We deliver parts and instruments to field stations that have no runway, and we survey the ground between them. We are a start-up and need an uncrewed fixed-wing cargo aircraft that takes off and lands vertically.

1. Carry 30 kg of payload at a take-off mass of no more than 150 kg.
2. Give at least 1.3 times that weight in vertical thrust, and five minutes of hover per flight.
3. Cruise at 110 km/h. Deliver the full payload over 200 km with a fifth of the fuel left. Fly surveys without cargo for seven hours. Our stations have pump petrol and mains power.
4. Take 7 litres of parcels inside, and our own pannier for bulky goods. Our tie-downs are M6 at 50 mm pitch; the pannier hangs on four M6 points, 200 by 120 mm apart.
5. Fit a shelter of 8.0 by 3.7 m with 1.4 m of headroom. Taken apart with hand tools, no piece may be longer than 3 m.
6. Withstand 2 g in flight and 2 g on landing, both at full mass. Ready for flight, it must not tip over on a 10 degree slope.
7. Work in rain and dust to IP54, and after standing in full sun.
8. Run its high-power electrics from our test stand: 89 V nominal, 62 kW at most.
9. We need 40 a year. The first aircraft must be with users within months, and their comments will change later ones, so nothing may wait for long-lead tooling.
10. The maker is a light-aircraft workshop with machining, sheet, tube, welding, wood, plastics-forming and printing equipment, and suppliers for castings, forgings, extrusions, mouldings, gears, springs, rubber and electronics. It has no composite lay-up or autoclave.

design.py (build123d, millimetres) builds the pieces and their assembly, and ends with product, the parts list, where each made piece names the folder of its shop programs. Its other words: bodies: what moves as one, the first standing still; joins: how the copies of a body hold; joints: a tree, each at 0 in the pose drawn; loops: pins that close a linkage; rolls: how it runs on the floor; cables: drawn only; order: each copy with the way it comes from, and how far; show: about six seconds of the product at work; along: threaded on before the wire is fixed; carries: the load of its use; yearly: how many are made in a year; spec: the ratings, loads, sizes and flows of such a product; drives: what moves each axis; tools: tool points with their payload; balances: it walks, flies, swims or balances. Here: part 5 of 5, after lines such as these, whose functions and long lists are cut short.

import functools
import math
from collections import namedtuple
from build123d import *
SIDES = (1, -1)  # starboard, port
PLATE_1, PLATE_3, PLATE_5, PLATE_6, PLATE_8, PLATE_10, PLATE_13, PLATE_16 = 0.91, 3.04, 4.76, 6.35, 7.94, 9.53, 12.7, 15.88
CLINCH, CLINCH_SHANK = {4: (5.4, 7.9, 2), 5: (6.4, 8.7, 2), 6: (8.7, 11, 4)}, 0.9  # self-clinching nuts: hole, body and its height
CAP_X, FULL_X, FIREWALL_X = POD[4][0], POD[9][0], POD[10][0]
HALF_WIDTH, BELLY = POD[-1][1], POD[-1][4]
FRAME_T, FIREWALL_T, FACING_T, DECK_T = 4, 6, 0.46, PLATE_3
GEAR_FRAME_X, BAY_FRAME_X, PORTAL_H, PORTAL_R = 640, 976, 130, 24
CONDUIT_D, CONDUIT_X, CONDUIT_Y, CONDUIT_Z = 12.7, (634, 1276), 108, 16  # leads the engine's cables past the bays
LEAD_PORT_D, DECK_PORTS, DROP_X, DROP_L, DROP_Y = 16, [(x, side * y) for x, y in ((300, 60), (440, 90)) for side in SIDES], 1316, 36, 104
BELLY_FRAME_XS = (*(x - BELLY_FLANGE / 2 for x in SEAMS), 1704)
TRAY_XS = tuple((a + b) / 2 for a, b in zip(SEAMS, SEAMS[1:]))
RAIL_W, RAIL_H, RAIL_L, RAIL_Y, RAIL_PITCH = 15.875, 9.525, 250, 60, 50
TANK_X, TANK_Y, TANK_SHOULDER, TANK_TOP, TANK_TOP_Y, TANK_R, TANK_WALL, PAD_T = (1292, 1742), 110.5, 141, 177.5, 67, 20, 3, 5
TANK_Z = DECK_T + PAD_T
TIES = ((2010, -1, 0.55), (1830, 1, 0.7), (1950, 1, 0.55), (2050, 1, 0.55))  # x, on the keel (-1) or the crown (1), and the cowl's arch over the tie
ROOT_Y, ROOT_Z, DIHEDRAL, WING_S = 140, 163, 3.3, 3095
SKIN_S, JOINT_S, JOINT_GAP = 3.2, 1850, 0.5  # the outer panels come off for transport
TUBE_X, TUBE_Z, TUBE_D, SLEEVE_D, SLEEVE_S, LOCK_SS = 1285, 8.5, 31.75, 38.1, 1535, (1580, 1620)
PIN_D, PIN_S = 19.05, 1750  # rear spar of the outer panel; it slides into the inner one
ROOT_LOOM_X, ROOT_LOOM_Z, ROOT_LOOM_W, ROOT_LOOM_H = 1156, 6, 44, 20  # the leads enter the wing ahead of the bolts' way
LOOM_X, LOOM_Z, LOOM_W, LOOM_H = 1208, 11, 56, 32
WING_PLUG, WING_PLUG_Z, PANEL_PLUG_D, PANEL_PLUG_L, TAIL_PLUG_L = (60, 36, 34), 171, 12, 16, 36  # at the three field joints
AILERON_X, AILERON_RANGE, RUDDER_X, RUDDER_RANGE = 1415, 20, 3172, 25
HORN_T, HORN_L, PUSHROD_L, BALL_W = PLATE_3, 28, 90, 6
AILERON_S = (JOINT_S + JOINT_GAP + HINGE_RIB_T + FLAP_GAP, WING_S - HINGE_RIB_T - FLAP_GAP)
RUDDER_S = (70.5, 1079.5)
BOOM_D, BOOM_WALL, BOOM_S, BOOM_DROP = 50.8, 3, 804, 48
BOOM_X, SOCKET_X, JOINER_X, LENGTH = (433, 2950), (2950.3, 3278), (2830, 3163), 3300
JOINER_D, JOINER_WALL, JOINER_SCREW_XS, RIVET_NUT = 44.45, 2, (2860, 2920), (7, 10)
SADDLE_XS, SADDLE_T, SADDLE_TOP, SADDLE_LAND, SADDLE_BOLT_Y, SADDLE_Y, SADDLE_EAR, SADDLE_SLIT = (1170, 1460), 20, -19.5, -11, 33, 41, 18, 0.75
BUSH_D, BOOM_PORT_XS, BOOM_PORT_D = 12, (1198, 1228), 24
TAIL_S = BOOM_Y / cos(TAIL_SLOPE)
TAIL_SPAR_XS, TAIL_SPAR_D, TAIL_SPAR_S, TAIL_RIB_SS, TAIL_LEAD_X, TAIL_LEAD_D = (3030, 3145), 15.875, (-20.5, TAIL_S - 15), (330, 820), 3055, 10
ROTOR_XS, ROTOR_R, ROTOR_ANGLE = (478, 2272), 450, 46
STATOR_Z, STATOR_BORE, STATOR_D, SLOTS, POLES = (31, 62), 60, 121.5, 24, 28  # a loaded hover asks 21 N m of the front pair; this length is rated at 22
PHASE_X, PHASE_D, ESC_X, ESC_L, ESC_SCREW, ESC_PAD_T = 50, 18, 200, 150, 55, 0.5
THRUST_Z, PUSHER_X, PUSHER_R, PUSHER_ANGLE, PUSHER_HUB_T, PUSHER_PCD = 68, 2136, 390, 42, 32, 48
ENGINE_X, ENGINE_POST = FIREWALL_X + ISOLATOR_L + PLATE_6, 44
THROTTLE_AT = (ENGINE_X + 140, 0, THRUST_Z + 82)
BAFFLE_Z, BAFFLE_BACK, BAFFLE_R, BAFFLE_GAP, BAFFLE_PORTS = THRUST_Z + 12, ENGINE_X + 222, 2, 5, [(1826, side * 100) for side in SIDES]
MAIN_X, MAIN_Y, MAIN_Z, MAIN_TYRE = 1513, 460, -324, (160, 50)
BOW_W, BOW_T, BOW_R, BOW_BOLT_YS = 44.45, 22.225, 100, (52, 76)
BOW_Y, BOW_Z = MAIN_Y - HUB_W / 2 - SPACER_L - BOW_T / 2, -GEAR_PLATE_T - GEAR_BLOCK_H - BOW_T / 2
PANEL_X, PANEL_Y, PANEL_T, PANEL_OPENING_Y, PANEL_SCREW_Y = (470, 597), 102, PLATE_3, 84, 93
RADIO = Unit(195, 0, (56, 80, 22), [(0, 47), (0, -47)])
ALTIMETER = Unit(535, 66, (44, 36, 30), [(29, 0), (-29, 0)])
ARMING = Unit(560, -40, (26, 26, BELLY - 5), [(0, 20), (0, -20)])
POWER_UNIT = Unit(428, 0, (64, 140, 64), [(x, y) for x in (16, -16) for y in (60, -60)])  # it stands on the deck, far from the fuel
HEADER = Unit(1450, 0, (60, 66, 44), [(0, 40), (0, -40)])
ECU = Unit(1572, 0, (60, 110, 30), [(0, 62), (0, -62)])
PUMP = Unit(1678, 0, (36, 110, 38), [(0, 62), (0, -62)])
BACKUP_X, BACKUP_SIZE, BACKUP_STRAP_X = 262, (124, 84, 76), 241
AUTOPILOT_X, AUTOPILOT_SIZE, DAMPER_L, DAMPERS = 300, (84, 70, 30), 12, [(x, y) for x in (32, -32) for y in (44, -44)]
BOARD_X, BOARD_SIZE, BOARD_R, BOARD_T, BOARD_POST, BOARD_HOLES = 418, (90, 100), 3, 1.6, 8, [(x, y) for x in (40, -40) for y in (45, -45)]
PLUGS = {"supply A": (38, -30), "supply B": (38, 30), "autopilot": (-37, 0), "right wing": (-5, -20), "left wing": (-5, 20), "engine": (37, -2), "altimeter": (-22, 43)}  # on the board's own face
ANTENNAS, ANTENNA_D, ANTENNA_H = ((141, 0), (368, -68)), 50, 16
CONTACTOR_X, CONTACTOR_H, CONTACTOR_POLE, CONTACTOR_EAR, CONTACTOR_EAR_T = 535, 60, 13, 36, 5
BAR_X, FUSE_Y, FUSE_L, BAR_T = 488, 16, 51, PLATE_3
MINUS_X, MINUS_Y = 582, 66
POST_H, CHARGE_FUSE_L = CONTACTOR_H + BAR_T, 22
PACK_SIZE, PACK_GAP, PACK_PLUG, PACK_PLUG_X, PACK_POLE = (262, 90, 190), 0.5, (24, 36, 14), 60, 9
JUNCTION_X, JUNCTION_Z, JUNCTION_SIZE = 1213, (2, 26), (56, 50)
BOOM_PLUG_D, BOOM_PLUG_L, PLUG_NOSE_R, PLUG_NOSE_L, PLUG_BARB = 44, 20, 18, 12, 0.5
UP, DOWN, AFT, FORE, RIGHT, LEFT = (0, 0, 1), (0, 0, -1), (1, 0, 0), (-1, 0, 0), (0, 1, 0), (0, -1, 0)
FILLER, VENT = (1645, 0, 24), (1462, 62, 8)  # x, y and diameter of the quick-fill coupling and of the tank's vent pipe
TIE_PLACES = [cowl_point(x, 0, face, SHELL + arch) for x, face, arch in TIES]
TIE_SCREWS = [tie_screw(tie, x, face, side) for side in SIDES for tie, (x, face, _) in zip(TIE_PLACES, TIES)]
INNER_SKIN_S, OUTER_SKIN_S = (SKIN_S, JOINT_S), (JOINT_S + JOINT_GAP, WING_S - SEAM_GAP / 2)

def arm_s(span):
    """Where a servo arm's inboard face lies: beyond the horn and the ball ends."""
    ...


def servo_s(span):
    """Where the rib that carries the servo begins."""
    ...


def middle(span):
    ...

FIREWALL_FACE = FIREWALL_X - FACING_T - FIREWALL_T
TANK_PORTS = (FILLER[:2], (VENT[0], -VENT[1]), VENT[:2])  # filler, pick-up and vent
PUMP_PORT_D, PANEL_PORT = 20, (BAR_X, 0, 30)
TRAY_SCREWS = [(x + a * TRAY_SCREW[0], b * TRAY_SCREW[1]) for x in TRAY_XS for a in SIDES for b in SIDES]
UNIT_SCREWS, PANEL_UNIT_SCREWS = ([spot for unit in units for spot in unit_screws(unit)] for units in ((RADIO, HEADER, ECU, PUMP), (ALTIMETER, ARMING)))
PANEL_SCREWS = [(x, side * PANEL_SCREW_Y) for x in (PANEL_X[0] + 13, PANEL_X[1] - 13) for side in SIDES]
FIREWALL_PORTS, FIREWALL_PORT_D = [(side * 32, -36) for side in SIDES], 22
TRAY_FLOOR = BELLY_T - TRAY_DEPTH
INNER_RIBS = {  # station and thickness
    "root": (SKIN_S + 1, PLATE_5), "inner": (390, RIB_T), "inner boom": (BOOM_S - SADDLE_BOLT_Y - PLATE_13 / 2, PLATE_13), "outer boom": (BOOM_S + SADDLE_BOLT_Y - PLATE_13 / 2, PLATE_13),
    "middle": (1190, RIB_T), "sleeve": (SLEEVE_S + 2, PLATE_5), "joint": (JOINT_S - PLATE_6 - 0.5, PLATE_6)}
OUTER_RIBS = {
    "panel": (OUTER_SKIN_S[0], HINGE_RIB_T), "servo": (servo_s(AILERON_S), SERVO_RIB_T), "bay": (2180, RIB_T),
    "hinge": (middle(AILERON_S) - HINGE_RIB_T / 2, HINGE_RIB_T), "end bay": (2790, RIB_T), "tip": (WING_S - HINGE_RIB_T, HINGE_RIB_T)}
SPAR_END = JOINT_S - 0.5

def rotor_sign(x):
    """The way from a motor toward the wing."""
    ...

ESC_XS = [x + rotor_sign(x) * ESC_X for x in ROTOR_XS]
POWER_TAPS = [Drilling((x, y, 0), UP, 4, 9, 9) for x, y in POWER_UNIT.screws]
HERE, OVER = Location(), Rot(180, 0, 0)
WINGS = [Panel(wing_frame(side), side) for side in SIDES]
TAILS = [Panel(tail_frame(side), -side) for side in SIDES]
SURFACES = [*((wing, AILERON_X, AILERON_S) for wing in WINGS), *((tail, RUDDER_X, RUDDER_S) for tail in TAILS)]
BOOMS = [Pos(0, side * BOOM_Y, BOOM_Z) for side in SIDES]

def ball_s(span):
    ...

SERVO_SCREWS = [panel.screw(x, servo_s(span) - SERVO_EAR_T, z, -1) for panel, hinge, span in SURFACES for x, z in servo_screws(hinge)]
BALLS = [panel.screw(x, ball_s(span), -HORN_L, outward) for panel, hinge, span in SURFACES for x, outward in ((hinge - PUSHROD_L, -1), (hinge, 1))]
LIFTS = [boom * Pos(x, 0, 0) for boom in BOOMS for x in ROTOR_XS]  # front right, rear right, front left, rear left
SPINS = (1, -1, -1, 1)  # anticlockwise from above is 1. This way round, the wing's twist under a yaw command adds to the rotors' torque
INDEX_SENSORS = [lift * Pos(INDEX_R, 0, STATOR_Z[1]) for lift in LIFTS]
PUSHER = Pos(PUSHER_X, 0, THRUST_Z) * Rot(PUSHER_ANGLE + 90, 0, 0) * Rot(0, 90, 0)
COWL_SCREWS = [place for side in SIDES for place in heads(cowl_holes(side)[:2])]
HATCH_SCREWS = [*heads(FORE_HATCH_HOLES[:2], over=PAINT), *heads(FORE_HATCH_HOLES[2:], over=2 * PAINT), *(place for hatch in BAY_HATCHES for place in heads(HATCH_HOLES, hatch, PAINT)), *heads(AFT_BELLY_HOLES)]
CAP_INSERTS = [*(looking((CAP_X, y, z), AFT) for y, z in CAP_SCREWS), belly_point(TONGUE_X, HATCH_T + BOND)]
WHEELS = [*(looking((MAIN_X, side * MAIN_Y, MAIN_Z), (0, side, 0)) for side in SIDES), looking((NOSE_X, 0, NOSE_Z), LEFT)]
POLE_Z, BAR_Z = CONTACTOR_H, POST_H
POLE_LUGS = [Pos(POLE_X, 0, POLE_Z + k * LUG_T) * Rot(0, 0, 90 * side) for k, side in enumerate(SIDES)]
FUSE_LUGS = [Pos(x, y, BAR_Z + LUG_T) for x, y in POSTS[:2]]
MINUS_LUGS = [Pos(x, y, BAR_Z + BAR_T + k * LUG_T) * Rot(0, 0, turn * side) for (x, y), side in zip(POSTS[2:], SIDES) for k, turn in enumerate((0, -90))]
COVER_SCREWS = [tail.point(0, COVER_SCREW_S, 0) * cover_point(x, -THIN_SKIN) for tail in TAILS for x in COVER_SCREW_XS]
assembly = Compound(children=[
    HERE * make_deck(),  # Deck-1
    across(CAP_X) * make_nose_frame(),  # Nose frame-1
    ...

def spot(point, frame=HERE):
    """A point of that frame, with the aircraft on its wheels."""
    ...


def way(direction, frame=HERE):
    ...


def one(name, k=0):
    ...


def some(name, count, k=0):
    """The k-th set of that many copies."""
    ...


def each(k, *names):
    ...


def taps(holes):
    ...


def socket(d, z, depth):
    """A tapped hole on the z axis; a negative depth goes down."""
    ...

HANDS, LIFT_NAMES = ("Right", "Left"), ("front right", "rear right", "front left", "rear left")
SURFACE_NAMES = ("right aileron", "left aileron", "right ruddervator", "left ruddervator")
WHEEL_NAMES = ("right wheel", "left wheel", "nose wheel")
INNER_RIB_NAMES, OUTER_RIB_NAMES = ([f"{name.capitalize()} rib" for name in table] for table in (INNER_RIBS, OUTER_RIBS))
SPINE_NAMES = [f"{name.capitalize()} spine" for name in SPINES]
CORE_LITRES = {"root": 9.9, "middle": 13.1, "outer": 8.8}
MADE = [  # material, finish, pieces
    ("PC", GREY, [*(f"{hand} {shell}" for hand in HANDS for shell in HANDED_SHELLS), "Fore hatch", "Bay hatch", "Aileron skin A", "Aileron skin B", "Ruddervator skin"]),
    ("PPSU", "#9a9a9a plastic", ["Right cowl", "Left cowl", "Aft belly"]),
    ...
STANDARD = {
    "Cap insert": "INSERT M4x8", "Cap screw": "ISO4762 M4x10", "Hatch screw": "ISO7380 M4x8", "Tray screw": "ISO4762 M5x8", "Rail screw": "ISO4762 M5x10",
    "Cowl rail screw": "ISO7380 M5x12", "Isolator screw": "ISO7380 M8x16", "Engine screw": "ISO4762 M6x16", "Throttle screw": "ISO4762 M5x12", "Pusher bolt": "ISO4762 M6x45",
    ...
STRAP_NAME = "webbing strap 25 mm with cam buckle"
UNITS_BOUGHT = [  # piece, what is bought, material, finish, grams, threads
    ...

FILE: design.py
    ("Arming switch", "master and arming switch 24 V 5 A, two poles, its key locks at off, avionics and armed", "PA6", "black plastic", 60, []),
    ("Power unit", "power unit 1 kW with enable input: starter inverter 60 V 17 A (90 A for 5 s), 24 V 10 A, twice 8.4 V 25 A, lift charger 100 V 8 A", "aluminium 6061-T6", "aluminium", 1200, taps(POWER_TAPS)),
    ("Engine control unit", "engine control and ignition unit 24 V 30 W", "aluminium 6061-T6", "black anodised aluminium", 280, []),
    ("Fuel pump", "fuel pump 24 V 20 W, 3 bar, with regulator, filter and level sensor", "aluminium 6061-T6", "aluminium", 260, []),
    ("Header tank", "header tank 0.15 l with air trap and return port", "HDPE", "white plastic", 45, []),
    ("Filler", "self-closing fuel coupling, push-in with NBR bush", "rubber NBR", "white plastic", 30, []),
    ("Tank fitting", "push-in tank fitting 6 mm with NBR bush and a weighted felt pick-up on a flexible hose", "rubber NBR", "white plastic", 35, []),
    ("Tank vent", "push-in standpipe 8 mm with NBR bush and rollover valve", "rubber NBR", "white plastic", 16, []),
    *((name, "rivet nut M5, small countersunk head", "stainless steel 304", "steel", 1.5, socket(5, 0, -RIVET_NUT[1])) for name in ("Joiner nut", "Spar nut")),
    *((f"{name} grommet", f"grommet for a {d} mm hole", "silicone", "black rubber", round(d / 20, 1), [])
      for name, d in (("Panel", PANEL_PORT[2]), ("Firewall", FIREWALL_PORT_D), ("Boom", BOOM_PORT_D), ("Phase", PHASE_D), ("Tail", TAIL_LEAD_D), ("Deck", LEAD_PORT_D), ("Baffle", LEAD_PORT_D))),
    ("Root grommet", "oval grommet 44 x 20", "silicone", "black rubber", 1, []),
    ("Root edging", "grommet strip for 5 mm plate, cut to length", "silicone", "black rubber", 1.5, []),
    ("Tank strap", STRAP_NAME, "fabric", "black fabric", 45, []),
    ("Battery strap", STRAP_NAME, "fabric", "black fabric", 45, []),
    ("Backup strap", "hook-and-loop strap 25 mm", "fabric", "black fabric", 10, [])]

pieces = {
    **{name: {"folder": name.lower().replace(" ", "_"), "material": material, "finish": finish} for material, finish, names in MADE for name in names},
    **{name: {"bought": standard} for name, standard in STANDARD.items()},
    "Cowl screw": {"bought": STANDARD["Cowl screw"], "finish": "zinc flake"},  # rain falls on the crown
    **{name: {"bought": what, "material": material, "finish": finish, "grams": grams, **({"threads": threads} if threads else {})} for name, what, material, finish, grams, threads in UNITS_BOUGHT}}

bodies, joints, drives, loops, joins = {"airframe": []}, [], [], [], []


def hinge(name, moving, place, axis=UP, on="airframe", **more):
    bodies[name] = moving
    joints.append({"name": name, "type": "hinge", "on": on, "moves": name, "at": spot((0, 0, 0), place), "axis": way(axis, place), **more})


def join(kind, firsts, seconds):
    joins.extend([a, b, kind] for a in firsts for b in seconds)


def put(names, direction, travel, frame=HERE):
    return {"put": names, "from": way(direction, frame), "travel": travel}


def led_in(names, *moves):
    """Moves as (direction, length), from the place outward."""
    return {"put": names, "path": [[length * v for v in way(direction)] for direction, length in moves]}


def drive_in(name, places, numbers=None, travel=25):
    """A step for each screw, along its own axis."""
    return [put([one(name, k)], UP, travel, places[k]) for k in numbers or range(len(places))]


def first(*names):
    return {"put": list(names)}


def group(name, *parts):
    return {"group": name, "steps": list(parts)}


def wound(*names):
    return {"put": list(names), "in_place": "wound"}


def poured(*names):
    return {"put": list(names), "in_place": "poured"}


# ---- Fuselage
HALVES = [one(f"{hand} fuselage half") for hand in HANDS]
FRAMES = [*each(0, "Gear frame", "Bay frame"), *some("Spar frame", 2)]
OPEN_FRAMES, BELLY_FRAMES, SPINE_COPIES = each(0, "Drag frame", "Rear frame"), ["Belly frame-1", "Belly frame-2", "Belly bulkhead-1", "Belly frame-3"], each(0, *SPINE_NAMES)
join("glue", ["Deck-1"], ["Nose frame-1", *FRAMES, *OPEN_FRAMES, *BELLY_FRAMES, *some("Tank pad", 3), *some("Antenna", 2), *some("Deck grommet", 4)])
join("glue", [*HALVES, *some("Longeron", 2)], ["Deck-1", *FRAMES, *OPEN_FRAMES])
join("glue", HALVES[:1], HALVES[1:])
join("glue", HALVES, SPINE_COPIES)
for strip, ends in zip(SPINE_COPIES, (["Nose frame-1", FRAMES[0]], FRAMES[:2], FRAMES[1:3], OPEN_FRAMES)):
    join("glue", [strip], ends)
join("glue", some("Conduit", 2), FRAMES)
join("glue", ["Strut beam-1"], [FRAMES[0], *some("Longeron", 2)])
join("glue", FRAMES[3:], some("Anchor nut", 4))
join("glue", ["Baffle-1"], some("Baffle grommet", 2))
for name, count in (("Pole", 2), ("Terminal", 6)):
    for k in range(count):
        join("press", [one(f"{name} screw", k)], [one(f"{name} boot", k)])
join("glue", HALVES, ["Nose frame-1"])
join("glue", ["Deck-1"], some("Gear plate", 2))
join("glue", ["Bay frame-1"], some("Wing plug", 2))
join("glue", ["Nose cap-1"], ["Nose gasket-1"])
join("glue", ["Firewall-1"], ["Firewall facing-1"])
join("glue", some("Root plate", 2), [*FRAMES[2:], "Drag frame-1"])
join("weld", ["Nose strut-1"], ["Axle boss-1"])
join("press", ["Nose cap-1"], some("Cap insert", 3))  # the inserts are melted in
join("press", ["Tank-1"], ["Filler-1", "Tank fitting-1", "Tank vent-1"])
DECK_NUTS = some("Unit nut", len(UNIT_SCREWS)) + some("Deck nut", len(TRAY_SCREWS + PANEL_SCREWS))
join("press", ["Deck-1"], DECK_NUTS)
join("press", ["Power panel-1"], some("Panel nut", 4) + some("Contactor nut", 2))
join("glue", ["Power panel-1"], ["Panel grommet-1"])  # grommets are set in with silicone
join("glue", ["Firewall facing-1"], some("Firewall grommet", 2))
join("press", ["Plus bar-1"], some("Bar nut", 3))
for k in range(4):
    join("press", [BELLY_FRAMES[k]], some("Hatch nut", 4, k))
join("tie", some("Tank strap", 2), ["Tank-1", "Deck-1"])
join("tie", ["Battery strap-1"], [*some("Lift battery", 2), "Bay tray-1"])
join("tie", ["Backup strap-1"], ["Backup battery-1", "Deck-1"])
for k in range(2):
    join("glue", [HALVES[k]], each(k, "Root plate", "Longeron"))
    join("glue", [one("Root plate", k)], [one("Root edging", k)])
    join("glue", [one("Root rib", k)], [one("Root grommet", k)])

UNIT_SCREW_COPIES = some("Unit screw", len(UNIT_SCREWS + PANEL_UNIT_SCREWS))
fuselage = [
    first("Deck-1"), put(DECK_NUTS, UP, 10), put(["Nose frame-1"], FORE, 20), put(FRAMES, UP, 20), put(some("Anchor nut", 4) + ["Strut beam-1"], AFT, 20),
    put(some("Conduit", 2), AFT, 660), put(["Drag frame-1"], UP, 20), put(["Rear frame-1"], AFT, 30), put(SPINE_COPIES + some("Deck grommet", 4), UP, 30),
    *(step for k in range(4) for step in (group(f"belly frame {k + 1}", first(BELLY_FRAMES[k]), led_in(some("Hatch nut", 4, k), (UP, 5), (AFT, 45))), put([f"@belly frame {k + 1}"], DOWN, 20))),
    put(some("Gear plate", 2), DOWN, 20), put(some("Gear block", 2), DOWN, 20), put(some("Gear plate screw", 4) + some("Gear block screw", 4), UP, 35),
    put(some("Antenna", 2), UP, 30), put(some("Tank pad", 3), UP, 20),
    group("firewall", first("Firewall-1"), put(["Firewall facing-1"], AFT, 10), put(some("Cowl rail", 2) + some("Isolator", 4) + some("Firewall grommet", 2), AFT, 20),
          put(some("Cowl rail screw", 4) + some("Isolator screw", 4), FORE, 25)),
    led_in(["Strut block-1"], (UP, 5), (RIGHT, 40), (UP, 200)), put(some("Strut block screw", 4), DOWN, 20),
    *(put([name], (0, side, 0), travel) for k, side in enumerate(SIDES) for name, travel in ((one("Longeron", k), 20), (one("Root plate", k), 60), (one("Root edging", k), 15), (HALVES[k], 200))),
    put(["Tank-1"], AFT, 480), wound(*some("Tank strap", 2)), put(["Filler-1", "Tank fitting-1", "Tank vent-1"], DOWN, 190), put(["@firewall"], AFT, 30), put(some("Firewall screw", 6), AFT, 25),
    group("nose", first("Nose cap-1"), *drive_in("Cap insert", CAP_INSERTS, travel=12), put(["Nose gasket-1"], AFT, 15)), put(["@nose"], FORE, 40), put(some("Cap screw", 2), AFT, 20),
    group("nose leg", first("Nose strut-1"), put(["Axle boss-1"], RIGHT, 40)), put(["@nose leg"], DOWN, 120), led_in(["Strut bolt-1", "Beam bolt-1"], (AFT, 90), (DOWN, 190)),
    put(["Main bow-1"], DOWN, 60), put(some("Bow bolt", 4), DOWN, 45)]

# All equipment goes in from below, after the shell is closed.
equipment = [
    led_in(["Backup battery-1"], (UP, 2), (AFT, sum(PANEL_X) / 2 - BACKUP_X), (DOWN, 180)), wound("Backup strap-1"),
    led_in(["Power unit-1"], (UP, 4), (AFT, 100), (DOWN, 170)), put(some("Power unit screw", 4), DOWN, 20),
    put(each(0, "Radio", "Header tank", "Engine control unit", "Fuel pump"), DOWN, 90), put(UNIT_SCREW_COPIES[:len(UNIT_SCREWS)], DOWN, 20),
    put(some("Damper", 4) + some("Board post", 4), DOWN, 15), put(["Autopilot-1", "Distribution board-1"], DOWN, 80), put(some("Autopilot screw", 4) + some("Board screw", 4), DOWN, 15),
    group("plus bar", first("Plus bar-1"), put(some("Bar nut", 3), DOWN, 10), put(["Charge fuse-1"], DOWN, 15)),
    group("power panel", first("Power panel-1"), put([*some("Panel nut", 4), "Panel grommet-1"], UP, 10), put(some("Contactor nut", 2), DOWN, 10),
          put(["Contactor-1", *some("Insulator", 4)], UP, 30), put(some("Contactor screw", 2), UP, 20), put(some("Insulator screw", 4), DOWN, 20),
          put(["Altimeter-1", "Arming switch-1"], DOWN, 20), put(UNIT_SCREW_COPIES[len(UNIT_SCREWS):], DOWN, 20),
          put(["Minus bar-1"], UP, 20), put(["@plus bar"], UP, 40), put(some("Fuse", 2), UP, 20),
          put(["Pole lug-1", "Lug-1", "Lug-2", "Lug-3", "Lug-5"], UP, 20), put(["Pole lug-2", "Lug-4", "Lug-6"], UP, 20), put(some("Pole screw", 2) + some("Terminal screw", 6), UP, 25),
          put(some("Pole boot", 2) + some("Terminal boot", 6), UP, 15)),
    put(["@power panel"], DOWN, 170), put(some("Panel screw", 4), DOWN, 20)]

# ---- Engine
hinge("pusher", ["Crankshaft-1", "Pusher-1", "Pusher plate-1", *some("Pusher bolt", 6)], PUSHER, DOWN)
hinge("throttle", ["Throttle butterfly-1"], Pos(THROTTLE_AT), RIGHT, range=[0, 80])
drives += [{"joint": "pusher", "by": ["Engine-1", "Crankshaft-1"], "rated": 24, "peak": 28, "speed": 7000 * 6},
           {"joint": "throttle", "by": ["Throttle body-1", "Throttle butterfly-1"], "rated": 0.5, "peak": 1, "speed": 270}]
cowl_screws, RIGHT_TIE_SCREWS = drive_in("Cowl screw", COWL_SCREWS + TIE_SCREWS, travel=15), slice(len(COWL_SCREWS), len(COWL_SCREWS) + len(TIES))
engine = [
    group("engine", first("Engine-1", "Crankshaft-1"), put(["Baffle-1"], UP, 90), put(some("Baffle screw", 4) + some("Baffle grommet", 2), UP, 15),
          put(["Engine plate-1"], UP, 150), put(some("Engine screw", 4), FORE, 25),
          put(["Throttle body-1", "Throttle butterfly-1"], UP, 20), put(some("Throttle screw", 2), UP, 14)),
    put(["@engine"], AFT, 40), led_in(["Isolator screw-5", "Isolator screw-7"], (AFT, 24), (UP, 200)), led_in(["Isolator screw-6", "Isolator screw-8"], (AFT, 24), (DOWN, 200)),
    group("right cowl", first("Right cowl-1"), *(put([one("Cowl tie", k)], DOWN, 15, place) for k, place in enumerate(TIE_PLACES)), *cowl_screws[RIGHT_TIE_SCREWS]),
    put(["@right cowl"], RIGHT, 200), put(["Left cowl-1"], LEFT, 200), *cowl_screws[:RIGHT_TIE_SCREWS.start], *cowl_screws[RIGHT_TIE_SCREWS.stop:]]

# ---- Wheels
wheels = []
for k, (name, place) in enumerate(zip(WHEEL_NAMES, WHEELS)):
    rubber, axle = (one("Main tyre", k), one("Main axle", k)) if k < 2 else ("Nose tyre-1", "Nose axle-1")
    hub, inners, outers, spacers = one("Wheel hub", k), some("Wheel bearing inner ring", 2, k), some("Wheel bearing outer ring", 2, k), some("Axle spacer", 2, k)
    hinge(name, [hub, rubber, *outers], Pos(place.position), LEFT)
    join("press", [hub], outers)
    join("glue", [hub], [rubber])
    wheels += [
        group(name, first(hub), put([rubber], UP, 60, place), put([inners[0], outers[0]], UP, 20, place), put([spacers[0]], DOWN, 40, place), put([inners[1], outers[1]], DOWN, 20, place),
              put([axle], UP, 110, place), put([spacers[1]], DOWN, 80, place)),
        put([f"@{name}"], UP, 60, place), put([one("Axle nut", k)], DOWN, 35, place)]

# ---- Control surfaces: the servo's arm, the pushrod and the horn make a parallelogram
fit_servo, build_surface, hang_surface = [], [], []
for k, (name, (panel, x, span)) in enumerate(zip(SURFACE_NAMES, SURFACES)):
    j, outward, inward = k % 2, panel.way(0, 1, 0), panel.way(0, -1, 0)
    if k < 2:
        skins, lever, rod, seat, limit = each(j, "Aileron skin A", "Aileron skin B"), one("Aileron horn", j), one("Aileron rod", j), one("Servo rib", j), AILERON_RANGE
        formers = [one("Aileron root rib", j), *some("Aileron middle rib", 2, j), one("Aileron tip rib", j)]
    else:
        skins, lever, rod, seat, limit = some("Ruddervator skin", 2, j), one("Ruddervator horn", j), one("Ruddervator rod", j), one("Tail servo rib", j), RUDDER_RANGE
        formers = some("Ruddervator rib", 4, j)
    # A surface turns on its dry rod, which draws out inboard: an aileron's once the outer panel is off, a ruddervator's through the tail socket.
    balls, ball_screws = some("Pushrod ball", 2, k), some("Ball screw", 2, k)
    hinge(f"{name} servo", [one("Servo arm", k), balls[0], ball_screws[0]], panel.point(x - PUSHROD_L, arm_s(span), 0), RIGHT, range=[-limit, limit])
    hinge(f"{name} pushrod", [one("Pushrod", k)], panel.point(x - PUSHROD_L, ball_s(span), -HORN_L), RIGHT, on=f"{name} servo")
    hinge(name, [*skins, *formers, lever, balls[1], ball_screws[1]], panel.point(x, middle(span), 0), RIGHT)
    loops.append({"between": [f"{name} pushrod", name], "at": spot((0, 0, 0), BALLS[2 * k + 1]), "axis": way(RIGHT, panel.frame)})
    drives.append({"joint": f"{name} servo", "by": each(k, "Servo", "Servo arm"), "rated": 3, "peak": 7, "speed": 300})
    join("glue", skins, [*formers, lever])
    join("glue", skins[:1], skins[1:])
    join("glue", [lever], formers[:1])
    fit_servo.append(group(f"{name} drive", first(seat), put(each(k, "Servo", "Servo arm"), inward, 45), put(some("Servo screw", 4, k), inward, 15)))
    build_surface.append(group(name, first(skins[0]), put(formers, DOWN, 25, panel.rolled()), put(skins[1:], DOWN, 25, panel.rolled()), put([lever], inward, 15)))
    hang_surface.append([
        put([f"@{name}"], AFT, 40), put([rod], inward, span[1] - span[0] + 140),
        put([one("Pushrod", k), *balls], DOWN, 25, panel.frame), put(ball_screws[:1], inward, 15), put(ball_screws[1:], outward, 15)])

# ---- Wings
wings = []
for k, (hand, wing) in enumerate(zip(HANDS, WINGS)):
    outward, above, below = wing.way(0, 1, 0), wing.way(0, 0, 1), wing.way(0, 0, -1)
    inner_skins, outer_skins = ([one(f"{hand} {panel} {face} skin") for face in ("upper", "lower")] for panel in ("inner", "outer"))
    inner_ribs, outer_ribs, tip, dowels = each(k, *INNER_RIB_NAMES), each(k, *OUTER_RIB_NAMES), one(f"{hand} winglet"), some("Winglet dowel", 2, k)
    box, webs, cores = one(f"{hand} torsion box"), each(k, "Inner shroud web", "Outer shroud web"), [one(f"{hand} {bay} core") for bay in CORE_LITRES]
    join("glue", [one("Main spar", k), *inner_skins], inner_ribs)
    join("glue", [one("Rear spar", k)], inner_ribs[2:])
    join("glue", [box], [one("Main spar", k), *inner_ribs[:4]])
    join("glue", cores[:2], [one("Main spar", k), *inner_skins])
    join("glue", cores[:1], [box])
    join("glue", cores[2:], [one("Outer spar", k), *outer_skins, *webs])
    join("glue", webs, [one("Hinge rib", k), *outer_skins])
    join("glue", [one("Spar sleeve", k)], inner_ribs[-2:])
    join("glue", [one("Boom junction", k)], [one("Inner boom rib", k)])
    join("glue", [*each(k, "Outer spar", "Outer rear spar"), *outer_skins], outer_ribs)
    join("glue", [tip, outer_ribs[-1]], dowels)
    join("glue", [tip], outer_ribs[-1:])
    join("glue", inner_ribs[-1:], [one("Panel socket", k)])
    join("glue", outer_ribs[:1], [one("Panel plug", k)])
    join("crimp", [one("Outer spar", k)], some("Spar nut", 2, k))
    join("snap", [one("Boom junction", k)], [one("Boom plug", k)])
    for upper, lower in (inner_skins, outer_skins):
        join("glue", [upper], [lower])
    threaded = [put([rib], outward, JOINT_S + 20 - s) for rib, (s, _) in zip(inner_ribs, INNER_RIBS.values())]
    wings += [
        group(f"{hand} inner wing", first(one("Main spar", k)), put([box], AFT, 20), *threaded[:3], put([one("Root grommet", k)], outward, 15), put([one("Boom junction", k)], above, 50), *threaded[3:],
              put([one("Rear spar", k)], outward, JOINT_S + 60), put([one("Spar sleeve", k)], outward, JOINT_S - SLEEVE_S + 20),
              put([one("Panel socket", k)], outward, 25), put(inner_skins[:1], above, 70), put(inner_skins[1:], below, 70), poured(*cores[:2])),
        put([f"@{hand} inner wing"], outward, 160), led_in(some("Wing bolt", 2, k), (FORE, 50), ((0, -wing.hand, -1), 70), (DOWN, 250)), put(some("Drag screw", 2, k), below, 35),
        led_in([one("Wing plug", k)], (AFT, 35), (DOWN, 290)),
        fit_servo[k], build_surface[k],
        group(f"{hand} outer wing", first(one("Outer spar", k)), put(some("Spar nut", 2, k), below, 15),
              *(put([f"@{SURFACE_NAMES[k]} drive" if name == "servo" else rib], outward, WING_S + 50 - s) for rib, (name, (s, _)) in zip(outer_ribs, OUTER_RIBS.items())),
              put([one("Outer rear spar", k)], outward, WING_S - PIN_S + 20), put([one("Panel plug", k)], wing.way(0, -1, 0), 25), put(webs, AFT, 100),
              put(outer_skins[:1], above, 60), put(outer_skins[1:], below, 60), poured(cores[2]),
              *hang_surface[k], put(dowels, outward, 25), put([tip], outward, 55)),
        put([f"@{hand} outer wing"], outward, JOINT_S - SLEEVE_S + 20), put(some("Lock screw", 2, k), below, 30)]

# ---- Lift units and booms
motors, propellers = [], []
for k, (name, spin) in enumerate(zip(LIFT_NAMES, SPINS)):
    blades = one("Anticlockwise rotor" if spin > 0 else "Clockwise rotor", k // 2)
    inners, outers = some("Motor bearing inner ring", 2, k), some("Motor bearing outer ring", 2, k)
    turning = each(k, "Rotor shaft", "Bearing spacer", "Shaft washer", "Bell", "Magnet ring", "Rotor plate")
    hinge(f"{name} rotor", [*turning, *some("Index magnet", 2, k), *some("Shaft screw", 2, k), *inners, blades, *some("Rotor bolt", 4, k)], LIFTS[k] * Pos(0, 0, sum(STATOR_Z) / 2), (0, 0, spin))
    drives.append({"joint": f"{name} rotor", "by": each(k, "Stator core", "Magnet ring"), "rated": 22, "peak": 30, "speed": 4800 * 6})
    join("press", [one("Stator carrier", k)], outers)  # N7 seats, with retaining compound
    join("glue", [one("Stator carrier", k)], each(k, "Stator core", "Index sensor"))
    join("glue", [one("Bell", k)], [one("Magnet ring", k), *some("Index magnet", 2, k)])
    motors += [
        group(f"{name} bell", first(one("Bell", k)), put([one("Magnet ring", k), *some("Index magnet", 2, k)], DOWN, 40)),
        group(f"{name} motor", first(one("Stator carrier", k)), put([inners[0], outers[0]], DOWN, 45), put([one("Bearing spacer", k)], UP, 30), put([inners[1], outers[1]], UP, 15),
              put(each(k, "Stator core", "Stator winding"), UP, 40), put([one("Index sensor", k)], UP, 10), put([one("Rotor shaft", k)], UP, 40), put([one("Shaft washer", k)], DOWN, 40), put(some("Shaft screw", 2, k), DOWN, 45),
              put([f"@{name} bell"], UP, 60))]
    propellers += [put([blades], UP, 30), put([one("Rotor plate", k)], UP, 10), put(some("Rotor bolt", 4, k), UP, 35)]

booms = []
for k, (hand, wing) in enumerate(zip(HANDS, WINGS)):
    below, phase_grommets = wing.way(0, 0, -1), some("Phase grommet", 4, k)
    join("glue", [one("Boom", k)], [one("Boom doubler", k), *some("Boom grommet", 2, k), *phase_grommets])
    join("press", [one("Boom", k)], [one("Boom bung", k)])
    controllers = [f"{name} controller" for name in LIFT_NAMES[2 * k:2 * k + 2]]
    booms += [
        *(group(name, first(case), put([pad], DOWN, 25)) for name, case, pad in zip(controllers, some("Lift controller", 2, k), some("Controller pad", 2, k))),
        group(f"{hand} boom", first(one("Boom", k)), put([one("Boom doubler", k)], FORE, 900), put([f"@{controllers[0]}"], FORE, 350), put([f"@{controllers[1]}"], AFT, 980),
              put(some("Controller screw", 4, k), DOWN, 15), put([one("Boom bung", k)], FORE, 20),
              put([one("Front pod", k)], FORE, 140), put([one("Rear pod", k)], AFT, 780), put(some("Pod pin screw", 2, k), DOWN, 20),
              put(some("Boom grommet", 2, k), UP, 15), led_in(phase_grommets[::2], (RIGHT, 8), (UP, 60)), led_in(phase_grommets[1::2], (LEFT, 8), (UP, 60)),
              put([f"@{LIFT_NAMES[2 * k]} motor"], UP, 60), put([f"@{LIFT_NAMES[2 * k + 1]} motor"], UP, 60), put(some("Clamp bolt", 8, k), DOWN, 60)),
        put([one("Boom plug", k), *some("Saddle bush", 4, k)], below, 30), put(some("Saddle", 2, k), below, 20), put([f"@{hand} boom"], below, 50), put(some("Saddle cap", 2, k), below, 40),
        put(some("Saddle bolt", 4, k), below, 75), put(some("Saddle pin screw", 2, k), DOWN, 20)]

# ---- Tail
tail_panels = []
for k, (hand, panel) in enumerate(zip(HANDS, TAILS)):
    upward, skins, spars = panel.way(0, 1, 0), [one(f"{hand} {face} tail skin") for face in ("outer", "inner")], some("Tail spar", 2, k)
    ends, bays = some("Tail end rib", 2, k), some("Tail bay rib", 2, k)
    tail_ribs = [ends[0], one("Tail servo rib", k), bays[0], one("Tail hinge rib", k), bays[1], ends[1]]
    join("glue", [*spars, *skins], tail_ribs)
    join("glue", spars, each(k, "Tail socket", "Tail joiner"))
    join("glue", [one("Tail socket", k)], each(k, "Tail joiner", "Boom cap"))
    join("glue", skins[:1], skins[1:])
    join("crimp", [one("Tail joiner", k)], some("Joiner nut", 2, k))
    join("glue", [one("Tail socket", k)], [one("Tail grommet", k)])
    join("glue", [one("Tail joiner", k)], [one("Tail plug", k)])
    join("glue", ends[1:], [one("Rod stop", k)])
    for spar, knuckle in zip(spars, some("Apex knuckle", 2)):
        join("glue", [spar], [knuckle])
    tail_panels += [
        fit_servo[k + 2], build_surface[k + 2],
        group(f"{hand} tail panel", first(one("Tail socket", k)), put([one("Tail joiner", k)], FORE, 250), put([one("Boom cap", k)], AFT, 25), put(some("Joiner nut", 2, k), DOWN, 15), put([one("Tail plug", k)], FORE, 25),
              put([*spars, one("Tail grommet", k)], upward, 60),
              *(put([f"@{SURFACE_NAMES[k + 2]} drive" if "servo" in rib else rib], upward, TAIL_S) for rib in tail_ribs), put([one("Rod stop", k)], upward, 10),
              put(skins[:1], UP, 50, panel.frame), put(skins[1:], DOWN, 50, panel.frame),
              put([one(f"{hand} servo cover")], DOWN, 30, panel.frame), *drive_in("Cover screw", COVER_SCREWS, (2 * k, 2 * k + 1), 12), *hang_surface[k + 2],
              put([one("Rod screw", k)], panel.way(0, -1, 0), 15))]
tail = [
    *tail_panels,
    group("tail", first("@Right tail panel"), put(some("Apex knuckle", 2), TAILS[0].way(0, 1, 0), 70), put(["@Left tail panel"], TAILS[1].way(0, -1, 0), 70)),
    put(["@tail"], AFT, 160), put(some("Joiner screw", 4), DOWN, 20)]

# ---- Bays, hatches and propellers
closing = [
    group("batteries", first("Bay tray-1"), put(["Lift battery-1"], UP, 60), put(["Lift battery-2"], UP, 60), wound("Battery strap-1")),
    group("cargo tray", first("Bay tray-2"), put(some("Cargo rail", 2), UP, 60), put(some("Rail screw", 4), DOWN, 15)),
    put(["@batteries"], DOWN, 260), put(["@cargo tray"], DOWN, 110), put(some("Tray screw", 8), DOWN, 15),
    led_in(["Fore hatch-1"], (DOWN, 25), (FORE, 80), (DOWN, 90)),
    put(["Bay hatch-1"], DOWN, 100), put(["Bay hatch-2"], DOWN, 100), put(["Aft belly-1"], DOWN, 100), *drive_in("Hatch screw", HATCH_SCREWS, travel=15),
    *propellers, put(["Pusher-1"], AFT, 40), put(["Pusher plate-1"], AFT, 10), put(some("Pusher bolt", 6), AFT, 55)]

# ---- Cables
# Rails:
#   Lift, 89 V (101 V charged), 400 A in hover, 695 A at full thrust, 750 A at the drives' peak for a second: two packs in parallel (360 A each, own fuse and output switch) -> contactor (750 A)
#     -> plus bar -> a 400 A fuse for each wing -> 35 mm2 pair -> wing plug (400 A) -> boom junction and plug -> 16 mm2 pair to each controller (150 V, 200 A) -> three 10 mm2 phases to its motor.
#     The Hall sensors and the index sensor go to the same controller, which also brakes the rotor and parks it along the boom.
#   Starter-alternator, 1 kW <-> power unit, backed by the 22 V battery, from which its inverter cranks the engine (45 A; 90 A in the phases). The unit charges the lift packs at 8 A through a 15 A fuse on the plus bar.
#   24 V, 10 A: power unit -> engine control unit (ignition, injector, crank and head sensors, pump), radio, and arming switch -> contactor coil and the packs' output switches.
#     Turning the key back from armed makes the packs' leads dead, opens the contactor, and has the power unit cut pump and ignition; the avionics stay live.
#     At off its second pole, on two more cores of the same lead, opens the power unit's enable input: all rails go dead, and the 22 V battery is unloaded.
#   8.4 V, twice 25 A surge: power unit -> distribution board, one bus for each side -> 10 A fuses -> wing leads -> aileron and ruddervator servos (6 A at stall each); engine lead -> throttle servo.
#   5 V, twice 2 A: two regulators on the board, each with its fuse; either carries the autopilot and its two antennas (1.3 A) alone, and B the altimeter (0.4 A) too.
#   Signals: autopilot -> board -> wing leads -> controllers and servos; engine lead -> engine control unit.
# Fuel: weighted pick-up -> header tank -> pump -> injector; the regulator returns to the header tank. The vent's hose ends at the right wheel, away from the exhaust.
# Leads to the packs, the power panel, the wing and boom plugs, the servos and the tail plugs have 150 to 250 of slack, which is not drawn
RED, BLUE, SHEATH, HOSE = "red rubber", "blue rubber", "black rubber", "yellow rubber"
cables = []


def stop(x, y, z, direction=None, frame=HERE):
    """A point on a cable's way; without a direction the cable passes it on the way between its neighbours."""
    return Vector(spot((x, y, z), frame)), direction and way(direction, frame)


def in_panel(panel, x, s, z, direction=RIGHT):
    return stop(x, panel.hand * s, z, (direction[0], panel.hand * direction[1], direction[2]), panel.frame)


def at_lug(place, leaving):
    return stop(30, 0, 7.2, AFT if leaving else FORE, place)


def at_plug(name, leaving):
    return stop(BOARD_X + PLUGS[name][0], -PLUGS[name][1], -BOARD_POST - BOARD_T, DOWN if leaving else UP)


def cable(d, finish, *stops):
    points = [point for point, _ in stops]
    ways = [direction or [round(v, 6) for v in ((points[k + 1] - point).normalized() + (point - points[k - 1]).normalized()).normalized()] for k, (point, direction) in enumerate(stops)]
    cables.append({"d": d, "finish": finish, "through": [["airframe", list(point), direction] for point, direction in zip(points, ways)]})


def to_wing(d, finish, wing, y, x, *stops):
    """From those stops along the crown at y to the wing's plug, and from there out through the wing's nose at x to the junction."""
    side, z, face, aft = wing.hand, ROOT_Z + ROOT_LOOM_Z, BAY_FRAME_X + FRAME_T, x + LOOM_X - ROOT_LOOM_X
    cable(d, finish, *stops, stop(GEAR_FRAME_X, side * y, 149, (1, 0, 0.2)), stop(720, side * y, 163), stop(face, side * y, WING_PLUG_Z, AFT))
    cable(d, finish, stop(face + WING_PLUG[0], side * y, WING_PLUG_Z, AFT), stop(x - 70, side * y, z, AFT), stop(x, side * (y + 70), z, (0, side, 0)),
          in_panel(wing, x, 10, ROOT_LOOM_Z), in_panel(wing, (x + aft) / 2, 190, (ROOT_LOOM_Z + LOOM_Z) / 2, (0.16, 1, 0)),
          in_panel(wing, aft, INNER_RIBS["inner"][0], LOOM_Z), in_panel(wing, aft, BOOM_S - SADDLE_BOLT_Y + PLATE_13 / 2, LOOM_Z))


def from_pack(y, window_y):
    """Forward over a pack's top, and down through the gear frame's window."""
    z = TRAY_FLOOR + PACK_SIZE[2] + PACK_PLUG[2] / 2
    return [stop(TRAY_XS[0] + PACK_PLUG_X - PACK_PLUG[0] / 2, y, z, FORE), stop(TRAY_XS[0] - PACK_SIZE[0] / 2 + 3, y, z, FORE), stop(GEAR_FRAME_X + 5, window_y, 106, (-0.7, 0, -0.7))]


def down_port(boom, x, y, toward, z):
    """From a boom plug into the boom, where the cable turns toward the nose (-1) or the tail (1)."""
    return [stop(x, y, BOOM_DROP + JUNCTION_Z[0] - BOOM_PLUG_L, DOWN, boom), stop(x, y, z + 24, DOWN, boom), stop(x + 26 * toward, y, z, (toward, 0, 0), boom)]


PORT_X = PANEL_PORT[0]
for k, (side, wing, panel, boom) in enumerate(zip(SIDES, WINGS, TAILS, BOOMS)):
    pack_y = side * (PACK_SIZE[1] + PACK_GAP) / 2
    (plus_y, minus_y), lanes = (pack_y + PACK_POLE, pack_y - PACK_POLE), (side * 58, side * 44)[::side]
    cable(10, RED, *from_pack(plus_y, lanes[0]), stop(595, side * 60, 94, FORE), stop(553, side * 59, 80), at_lug(POLE_LUGS[k], False))
    cable(10, SHEATH, *from_pack(minus_y, lanes[1]), at_lug(MINUS_LUGS[2 * k], False))
    cable(3, BLUE, *from_pack(pack_y, side * 34), stop(600, side * 30, 60), stop(CONTACTOR_X + 26, side * 10, 26, FORE))
    to_wing(10, RED, wing, 19, ROOT_LOOM_X, at_lug(FUSE_LUGS[k], True), stop(548, side * 76, 105, (0.1, 0, 1)), stop(590, side * 30, 141))
    to_wing(10, SHEATH, wing, 7, ROOT_LOOM_X + 11, at_lug(MINUS_LUGS[2 * k + 1], True), stop(586, side * 7, 107, (0.2, 0, 1)))
    to_wing(6, BLUE, wing, 30, ROOT_LOOM_X - 10, at_plug(f"{HANDS[k].lower()} wing", True), stop(456, side * 10, -38, AFT), stop(PORT_X - 6, side * 7, -1, (-0.1, 0, 1)), stop(466, side * 20, 60),
            stop(520, side * 30, 126), stop(600, side * 30, 152, AFT))
    cable(4, BLUE, in_panel(wing, LOOM_X, BOOM_S - SADDLE_BOLT_Y + PLATE_13 / 2 + JUNCTION_SIZE[1], LOOM_Z), in_panel(wing, LOOM_X, SPAR_END - PANEL_PLUG_L, LOOM_Z))
    back = servo_s(AILERON_S) + 28
    cable(4, BLUE, in_panel(wing, LOOM_X, OUTER_SKIN_S[0] + PANEL_PLUG_L, LOOM_Z), in_panel(wing, LOOM_X, back, LOOM_Z), in_panel(wing, 1235, back + 28, 0, AFT),
          in_panel(wing, TUBE_X, back + 28, -11.7, AFT), in_panel(wing, 1318, back + 26, -5, AFT), in_panel(wing, 1342, back, 0, LEFT))
    cable(4, BLUE, *down_port(boom, BOOM_PORT_XS[1] + 5, 3, 1, 4), stop(SADDLE_XS[1], 0, 10, AFT, boom), stop(ROTOR_XS[1] + 200, 0, 10, AFT, boom), stop(JOINER_X[0] - TAIL_PLUG_L / 2, 0, 0, AFT, boom))
    cable(4, BLUE, stop(JOINER_X[0] + TAIL_PLUG_L / 2, 0, 0, AFT, boom), in_panel(panel, TAIL_SPAR_XS[0] - 5, -5, 13, AFT), in_panel(panel, TAIL_LEAD_X, 19, 0),
          in_panel(panel, TAIL_LEAD_X, 27, 0), in_panel(panel, 3104, servo_s(RUDDER_S) - 10, 0))
    for x, esc_x, port in zip(ROTOR_XS, ESC_XS, BOOM_PORT_XS):
        sign = rotor_sign(x)
        for d, finish, back, y, z in ((7, RED, 4, 4, -10), (7, SHEATH, 4, -4, -10), (3, BLUE, -5, -3, -3)):
            cable(d, finish, *down_port(boom, port + sign * back, y, -sign, z), stop(esc_x + sign * ESC_L / 2, y, z, (-sign, 0, 0), boom))
        for d, finish, y, z, reach in ((5, SHEATH, 1, -3, 44), (5, SHEATH, -1, -3, 44), (5, SHEATH, 1, 3, 36), (3, BLUE, -1, 3, 36)):
            cable(d, finish, stop(esc_x - sign * ESC_L / 2, 4 * y, z - 10, (-sign, 0, 0), boom), stop(x + sign * (PHASE_X + 24), 4 * y, z, (-sign, 0, 0), boom),
                  stop(x + sign * PHASE_X, 22 * y, z, (-0.4 * sign, y, 0), boom), stop(x + sign * (reach - 4), (78 - reach) * y + 4 * y, STATOR_Z[0] - 3.5, UP, boom))


for place in INDEX_SENSORS:
    cable(2, BLUE, stop(3.5, 0, 1.5, AFT, place), stop(13.6, 5.6, -6, DOWN, place), stop(13.6, 5.6, STATOR_Z[0] - STATOR_Z[1] - 2, DOWN, place))  # it joins the Hall lead under the stator

POWER_X, POWER_Y = (POWER_UNIT.x - POWER_UNIT.size[0] / 2, POWER_UNIT.x + POWER_UNIT.size[0] / 2), POWER_UNIT.size[1] / 2
(NOSE_PORT_X, NOSE_PORT_Y), (SIDE_PORT_X, SIDE_PORT_Y) = DECK_PORTS[::2]


def past_bays(side, up, y):
    """Aft through a conduit, clear of both trays; down through the deck's notch, and under the main bow at y."""
    lane, z = side * CONDUIT_Y, CONDUIT_Z + up
    return [stop(560, lane, z, AFT), stop(CONDUIT_X[0], lane, z, AFT), stop(CONDUIT_X[1], lane, z, AFT), stop(DROP_X + 2 + up, side * 111, up / 2, (0.7, 0, -0.7)), stop(1365, side * 90, up - 32),
            stop(1440, y, -66, AFT), stop(MAIN_X + 25, y, -66, AFT)]


def through_firewall(y, z):
    return [stop(BELLY_FRAME_XS[3], y, z - 8, AFT), stop(FIREWALL_FACE, y, z, AFT), stop(FIREWALL_X + 20, y, z, AFT)]


for side, name in zip(SIDES, ("supply A", "supply B")):
    cable(6, RED, stop(SIDE_PORT_X - 2, side * POWER_Y, 26, (0, side, 0)), stop(SIDE_PORT_X - 2, side * SIDE_PORT_Y, 2, DOWN), stop(446, side * 62, -40, (0.2, -side, 0)), at_plug(name, False))
cable(7, RED, stop(POWER_X[0], 24, 42, FORE), stop(BACKUP_X + BACKUP_SIZE[0] / 2, 24, 42, FORE))
cable(4, RED, stop(POWER_X[1], 0, 16, AFT), stop(BAR_X, 0, POLE_Z - CLINCH[6][2] - CHARGE_FUSE_L, UP))
cable(4, SHEATH, stop(POWER_X[1], -38, 32, AFT), stop(510, -38, 32, AFT), stop(565, -40, 42), stop(MINUS_X, -40, BAR_Z, UP))
cable(4, SHEATH, stop(POWER_X[1], -26, 20, AFT), stop(PORT_X + 2, -9, 0, DOWN), stop(515, -32, -44), stop(ARMING.x - ARMING.size[0] / 2, ARMING.y, -50, AFT))
cable(4, RED, stop(POWER_X[0], NOSE_PORT_Y, 24, FORE), stop(NOSE_PORT_X + 24, NOSE_PORT_Y, 24, FORE), stop(NOSE_PORT_X + 2, NOSE_PORT_Y + 2, 0, DOWN), stop(NOSE_PORT_X - 24, NOSE_PORT_Y, -24, FORE),
      stop(RADIO.x + RADIO.size[0] / 2, 28, -13, FORE))

cable(4, SHEATH, stop(ARMING.x - ARMING.size[0] / 2, ARMING.y, -34, FORE), stop(PORT_X + 6, -4, 0, UP), stop(CONTACTOR_X - 28, -2, 26, AFT))
cable(5, BLUE, at_plug("engine", True), stop(454, -30, -50, LEFT), stop(446, -78, -30), stop(SIDE_PORT_X + 4, -SIDE_PORT_Y, 2, UP), stop(475, -100, 26), *past_bays(-1, 2.5, -4), stop(ECU.x - 8, -4, -ECU.size[2], UP))
cable(4, RED, stop(POWER_X[1], -62, 14, AFT), stop(490, -90, 14), *past_bays(-1, -2.5, 6), stop(ECU.x - 8, 6, -ECU.size[2], UP))
cable(4, SHEATH, stop(ECU.x + ECU.size[0] / 2, 40, -16, AFT), stop(PUMP.x - PUMP.size[0] / 2, 40, -16, AFT))
cable(7, SHEATH, stop(POWER_X[1] - 10, POWER_Y, 44, RIGHT), stop(480, 99, 38, (1, 0.1, -0.25)), *past_bays(1, 0, 34), stop(1640, 36, -56), *through_firewall(36, -36), stop(ENGINE_X + 32, 18, THRUST_Z - 49, (0, -0.35, 1)))
cable(7, SHEATH, stop(ECU.x + 18, -36, -ECU.size[2], DOWN), stop(ECU.x + 42, -36, -54, AFT), *through_firewall(-36, -38), stop(ENGINE_X + 90, -26, THRUST_Z - 45, (0, 0.5, 0.87)))
cable(4, BLUE, stop(ECU.x + 18, 24, -ECU.size[2], DOWN), stop(ECU.x + 38, 24, -48, AFT), *through_firewall(27, -36), stop(1822, 88, 10), stop(*BAFFLE_PORTS[0], BAFFLE_Z, UP), stop(1836, 90, 120), stop(THROTTLE_AT[0] - 20, 38, THROTTLE_AT[2], AFT))
cable(6, HOSE, stop(*TANK_PORTS[1], TANK_Z + TANK_WALL + 2, UP), stop(1500, -50, 42, AFT), stop(1690, 0, TANK_Z + TANK_WALL + 4, AFT))  # the pick-up follows the fuel
cable(6, HOSE, stop(*TANK_PORTS[1], TANK_Z - 18, DOWN), stop(TANK_PORTS[1][0], -HEADER.size[1] / 2, -34, RIGHT))
for y in (-16, -26):
    cable(6, HOSE, stop(HEADER.x + 8, y, -HEADER.size[2], DOWN), stop(HEADER.x + 32, y, -68, AFT), stop(PUMP.x - 32, y - 4, -68, AFT), stop(PUMP.x - 4, y - 4, -PUMP.size[2], UP))
cable(6, "white rubber", stop(*VENT[:2], -BELLY, DOWN), stop(1482, 88, -108, (0.5, 1, 0)), stop(MAIN_X, 215, -123, (0, 1, -0.73)), stop(MAIN_X, 356, -226, (0, 1, -0.73)),
      stop(MAIN_X, BOW_Y - BOW_T / 2 - 5, MAIN_Z + 24, DOWN))
cable(6, HOSE, stop(PUMP.x + PUMP.size[0] / 2, -27, -33, AFT), *through_firewall(-27, -34)[1:], stop(1822, -88, 10), stop(*BAFFLE_PORTS[1], BAFFLE_Z, UP), stop(1836, -90, 120), stop(THROTTLE_AT[0] - 21, 0, THROTTLE_AT[2], AFT))
AUTOPILOT_Z = -DAMPER_L - AUTOPILOT_SIZE[2] / 2
cable(6, BLUE, stop(AUTOPILOT_X + AUTOPILOT_SIZE[0] / 2, 0, AUTOPILOT_Z - 8, AFT), at_plug("autopilot", False))
cable(4, BLUE, stop(RADIO.x + RADIO.size[0] / 2, 0, -13, AFT), stop(AUTOPILOT_X - AUTOPILOT_SIZE[0] / 2, 0, AUTOPILOT_Z, AFT))
cable(3, BLUE, stop(ALTIMETER.x - ALTIMETER.size[0] / 2, ALTIMETER.y - 10, -20, FORE), stop(450, 50, -58), stop(405, -20, -48), at_plug("altimeter", False))


def to_autopilot(side, x):
    """Down through the deck beside the backup battery."""
    return [stop(x, side * NOSE_PORT_Y, 0, DOWN), stop(x, side * NOSE_PORT_Y, AUTOPILOT_Z + 12, DOWN), stop(x, side * AUTOPILOT_SIZE[1] / 2, AUTOPILOT_Z, (0, -side, 0))]


cable(3, SHEATH, stop(ANTENNAS[0][0], ANTENNA_D / 2, 8, RIGHT), stop(180, 54, 14, AFT), stop(NOSE_PORT_X - 20, NOSE_PORT_Y, 16, AFT), *to_autopilot(1, NOSE_PORT_X - 3))
cable(3, SHEATH, stop(ANTENNAS[1][0] - ANTENNA_D / 2, ANTENNAS[1][1], 12, FORE), stop(NOSE_PORT_X + 18, -NOSE_PORT_Y - 2, 15, FORE), *to_autopilot(-1, NOSE_PORT_X + 3))
cable(3, "clear", stop(15, 0, 0, AFT), stop(CAP_X, -14, 25, AFT), stop(180, -50, 25), stop(NOSE_PORT_X - 20, -NOSE_PORT_Y, 16, AFT), *to_autopilot(-1, NOSE_PORT_X - 3))  # pitot line

ROTOR_JOINTS = [f"{name} rotor" for name in LIFT_NAMES]


def controls(roll, pitch):
    return {f"{name} servo": angle for name, angle in zip(SURFACE_NAMES, (roll, -roll, pitch, pitch))}


def spinning(rotor_turns, pusher_turns):
    return {**{name: 360 * rotor_turns for name in ROTOR_JOINTS}, "pusher": 360 * pusher_turns}


product = {
    "name": "VTOL fixed-wing cargo drone",
    "yearly": 40,
    "pieces": pieces,
    "bodies": bodies,
    "joins": joins,
    "joints": joints,
    "loops": loops,
    "drives": drives,
    "tools": [{"on": "Bay tray-2", "at": spot((TRAY_XS[1], 0, TRAY_FLOOR + RAIL_H)), "payload_kg": 30}],
    "balances": True,
    "rolls": {"along": [-1, 0, 0], "wheels": [["right wheel", "Main tyre-1"], ["left wheel", "Main tyre-2"], ["nose wheel", "Nose tyre-1"]]},
    "carries": [{"on": some("Cargo rail", 2), "newtons": 300}],
    "cables": cables,
    "order": [*fuselage, *equipment, *engine, *wheels, *wings, *motors, *booms, *tail, *closing],
    "show": [
        {"move": controls(AILERON_RANGE, RUDDER_RANGE), "seconds": 0.7},
        {"move": controls(-AILERON_RANGE, -RUDDER_RANGE), "seconds": 0.9},
        {"move": {**controls(0, 0), "throttle": 25, "pusher": 360, "roll": 400}, "seconds": 1.2},
        {"move": spinning(4, 4), "seconds": 1.6, "steady": True},
        {"move": {**spinning(9, 10), **controls(8, -10), "throttle": 80}, "seconds": 1.6, "steady": True}],
    "spec": {
        "size": [LENGTH, 6900, 1200],
        "grams": 100000,
        "volts": 89, "watts": 62000,
        "ip": 54},  # held by the sealed units and the lacquered board; belly, pods and booms drain
}
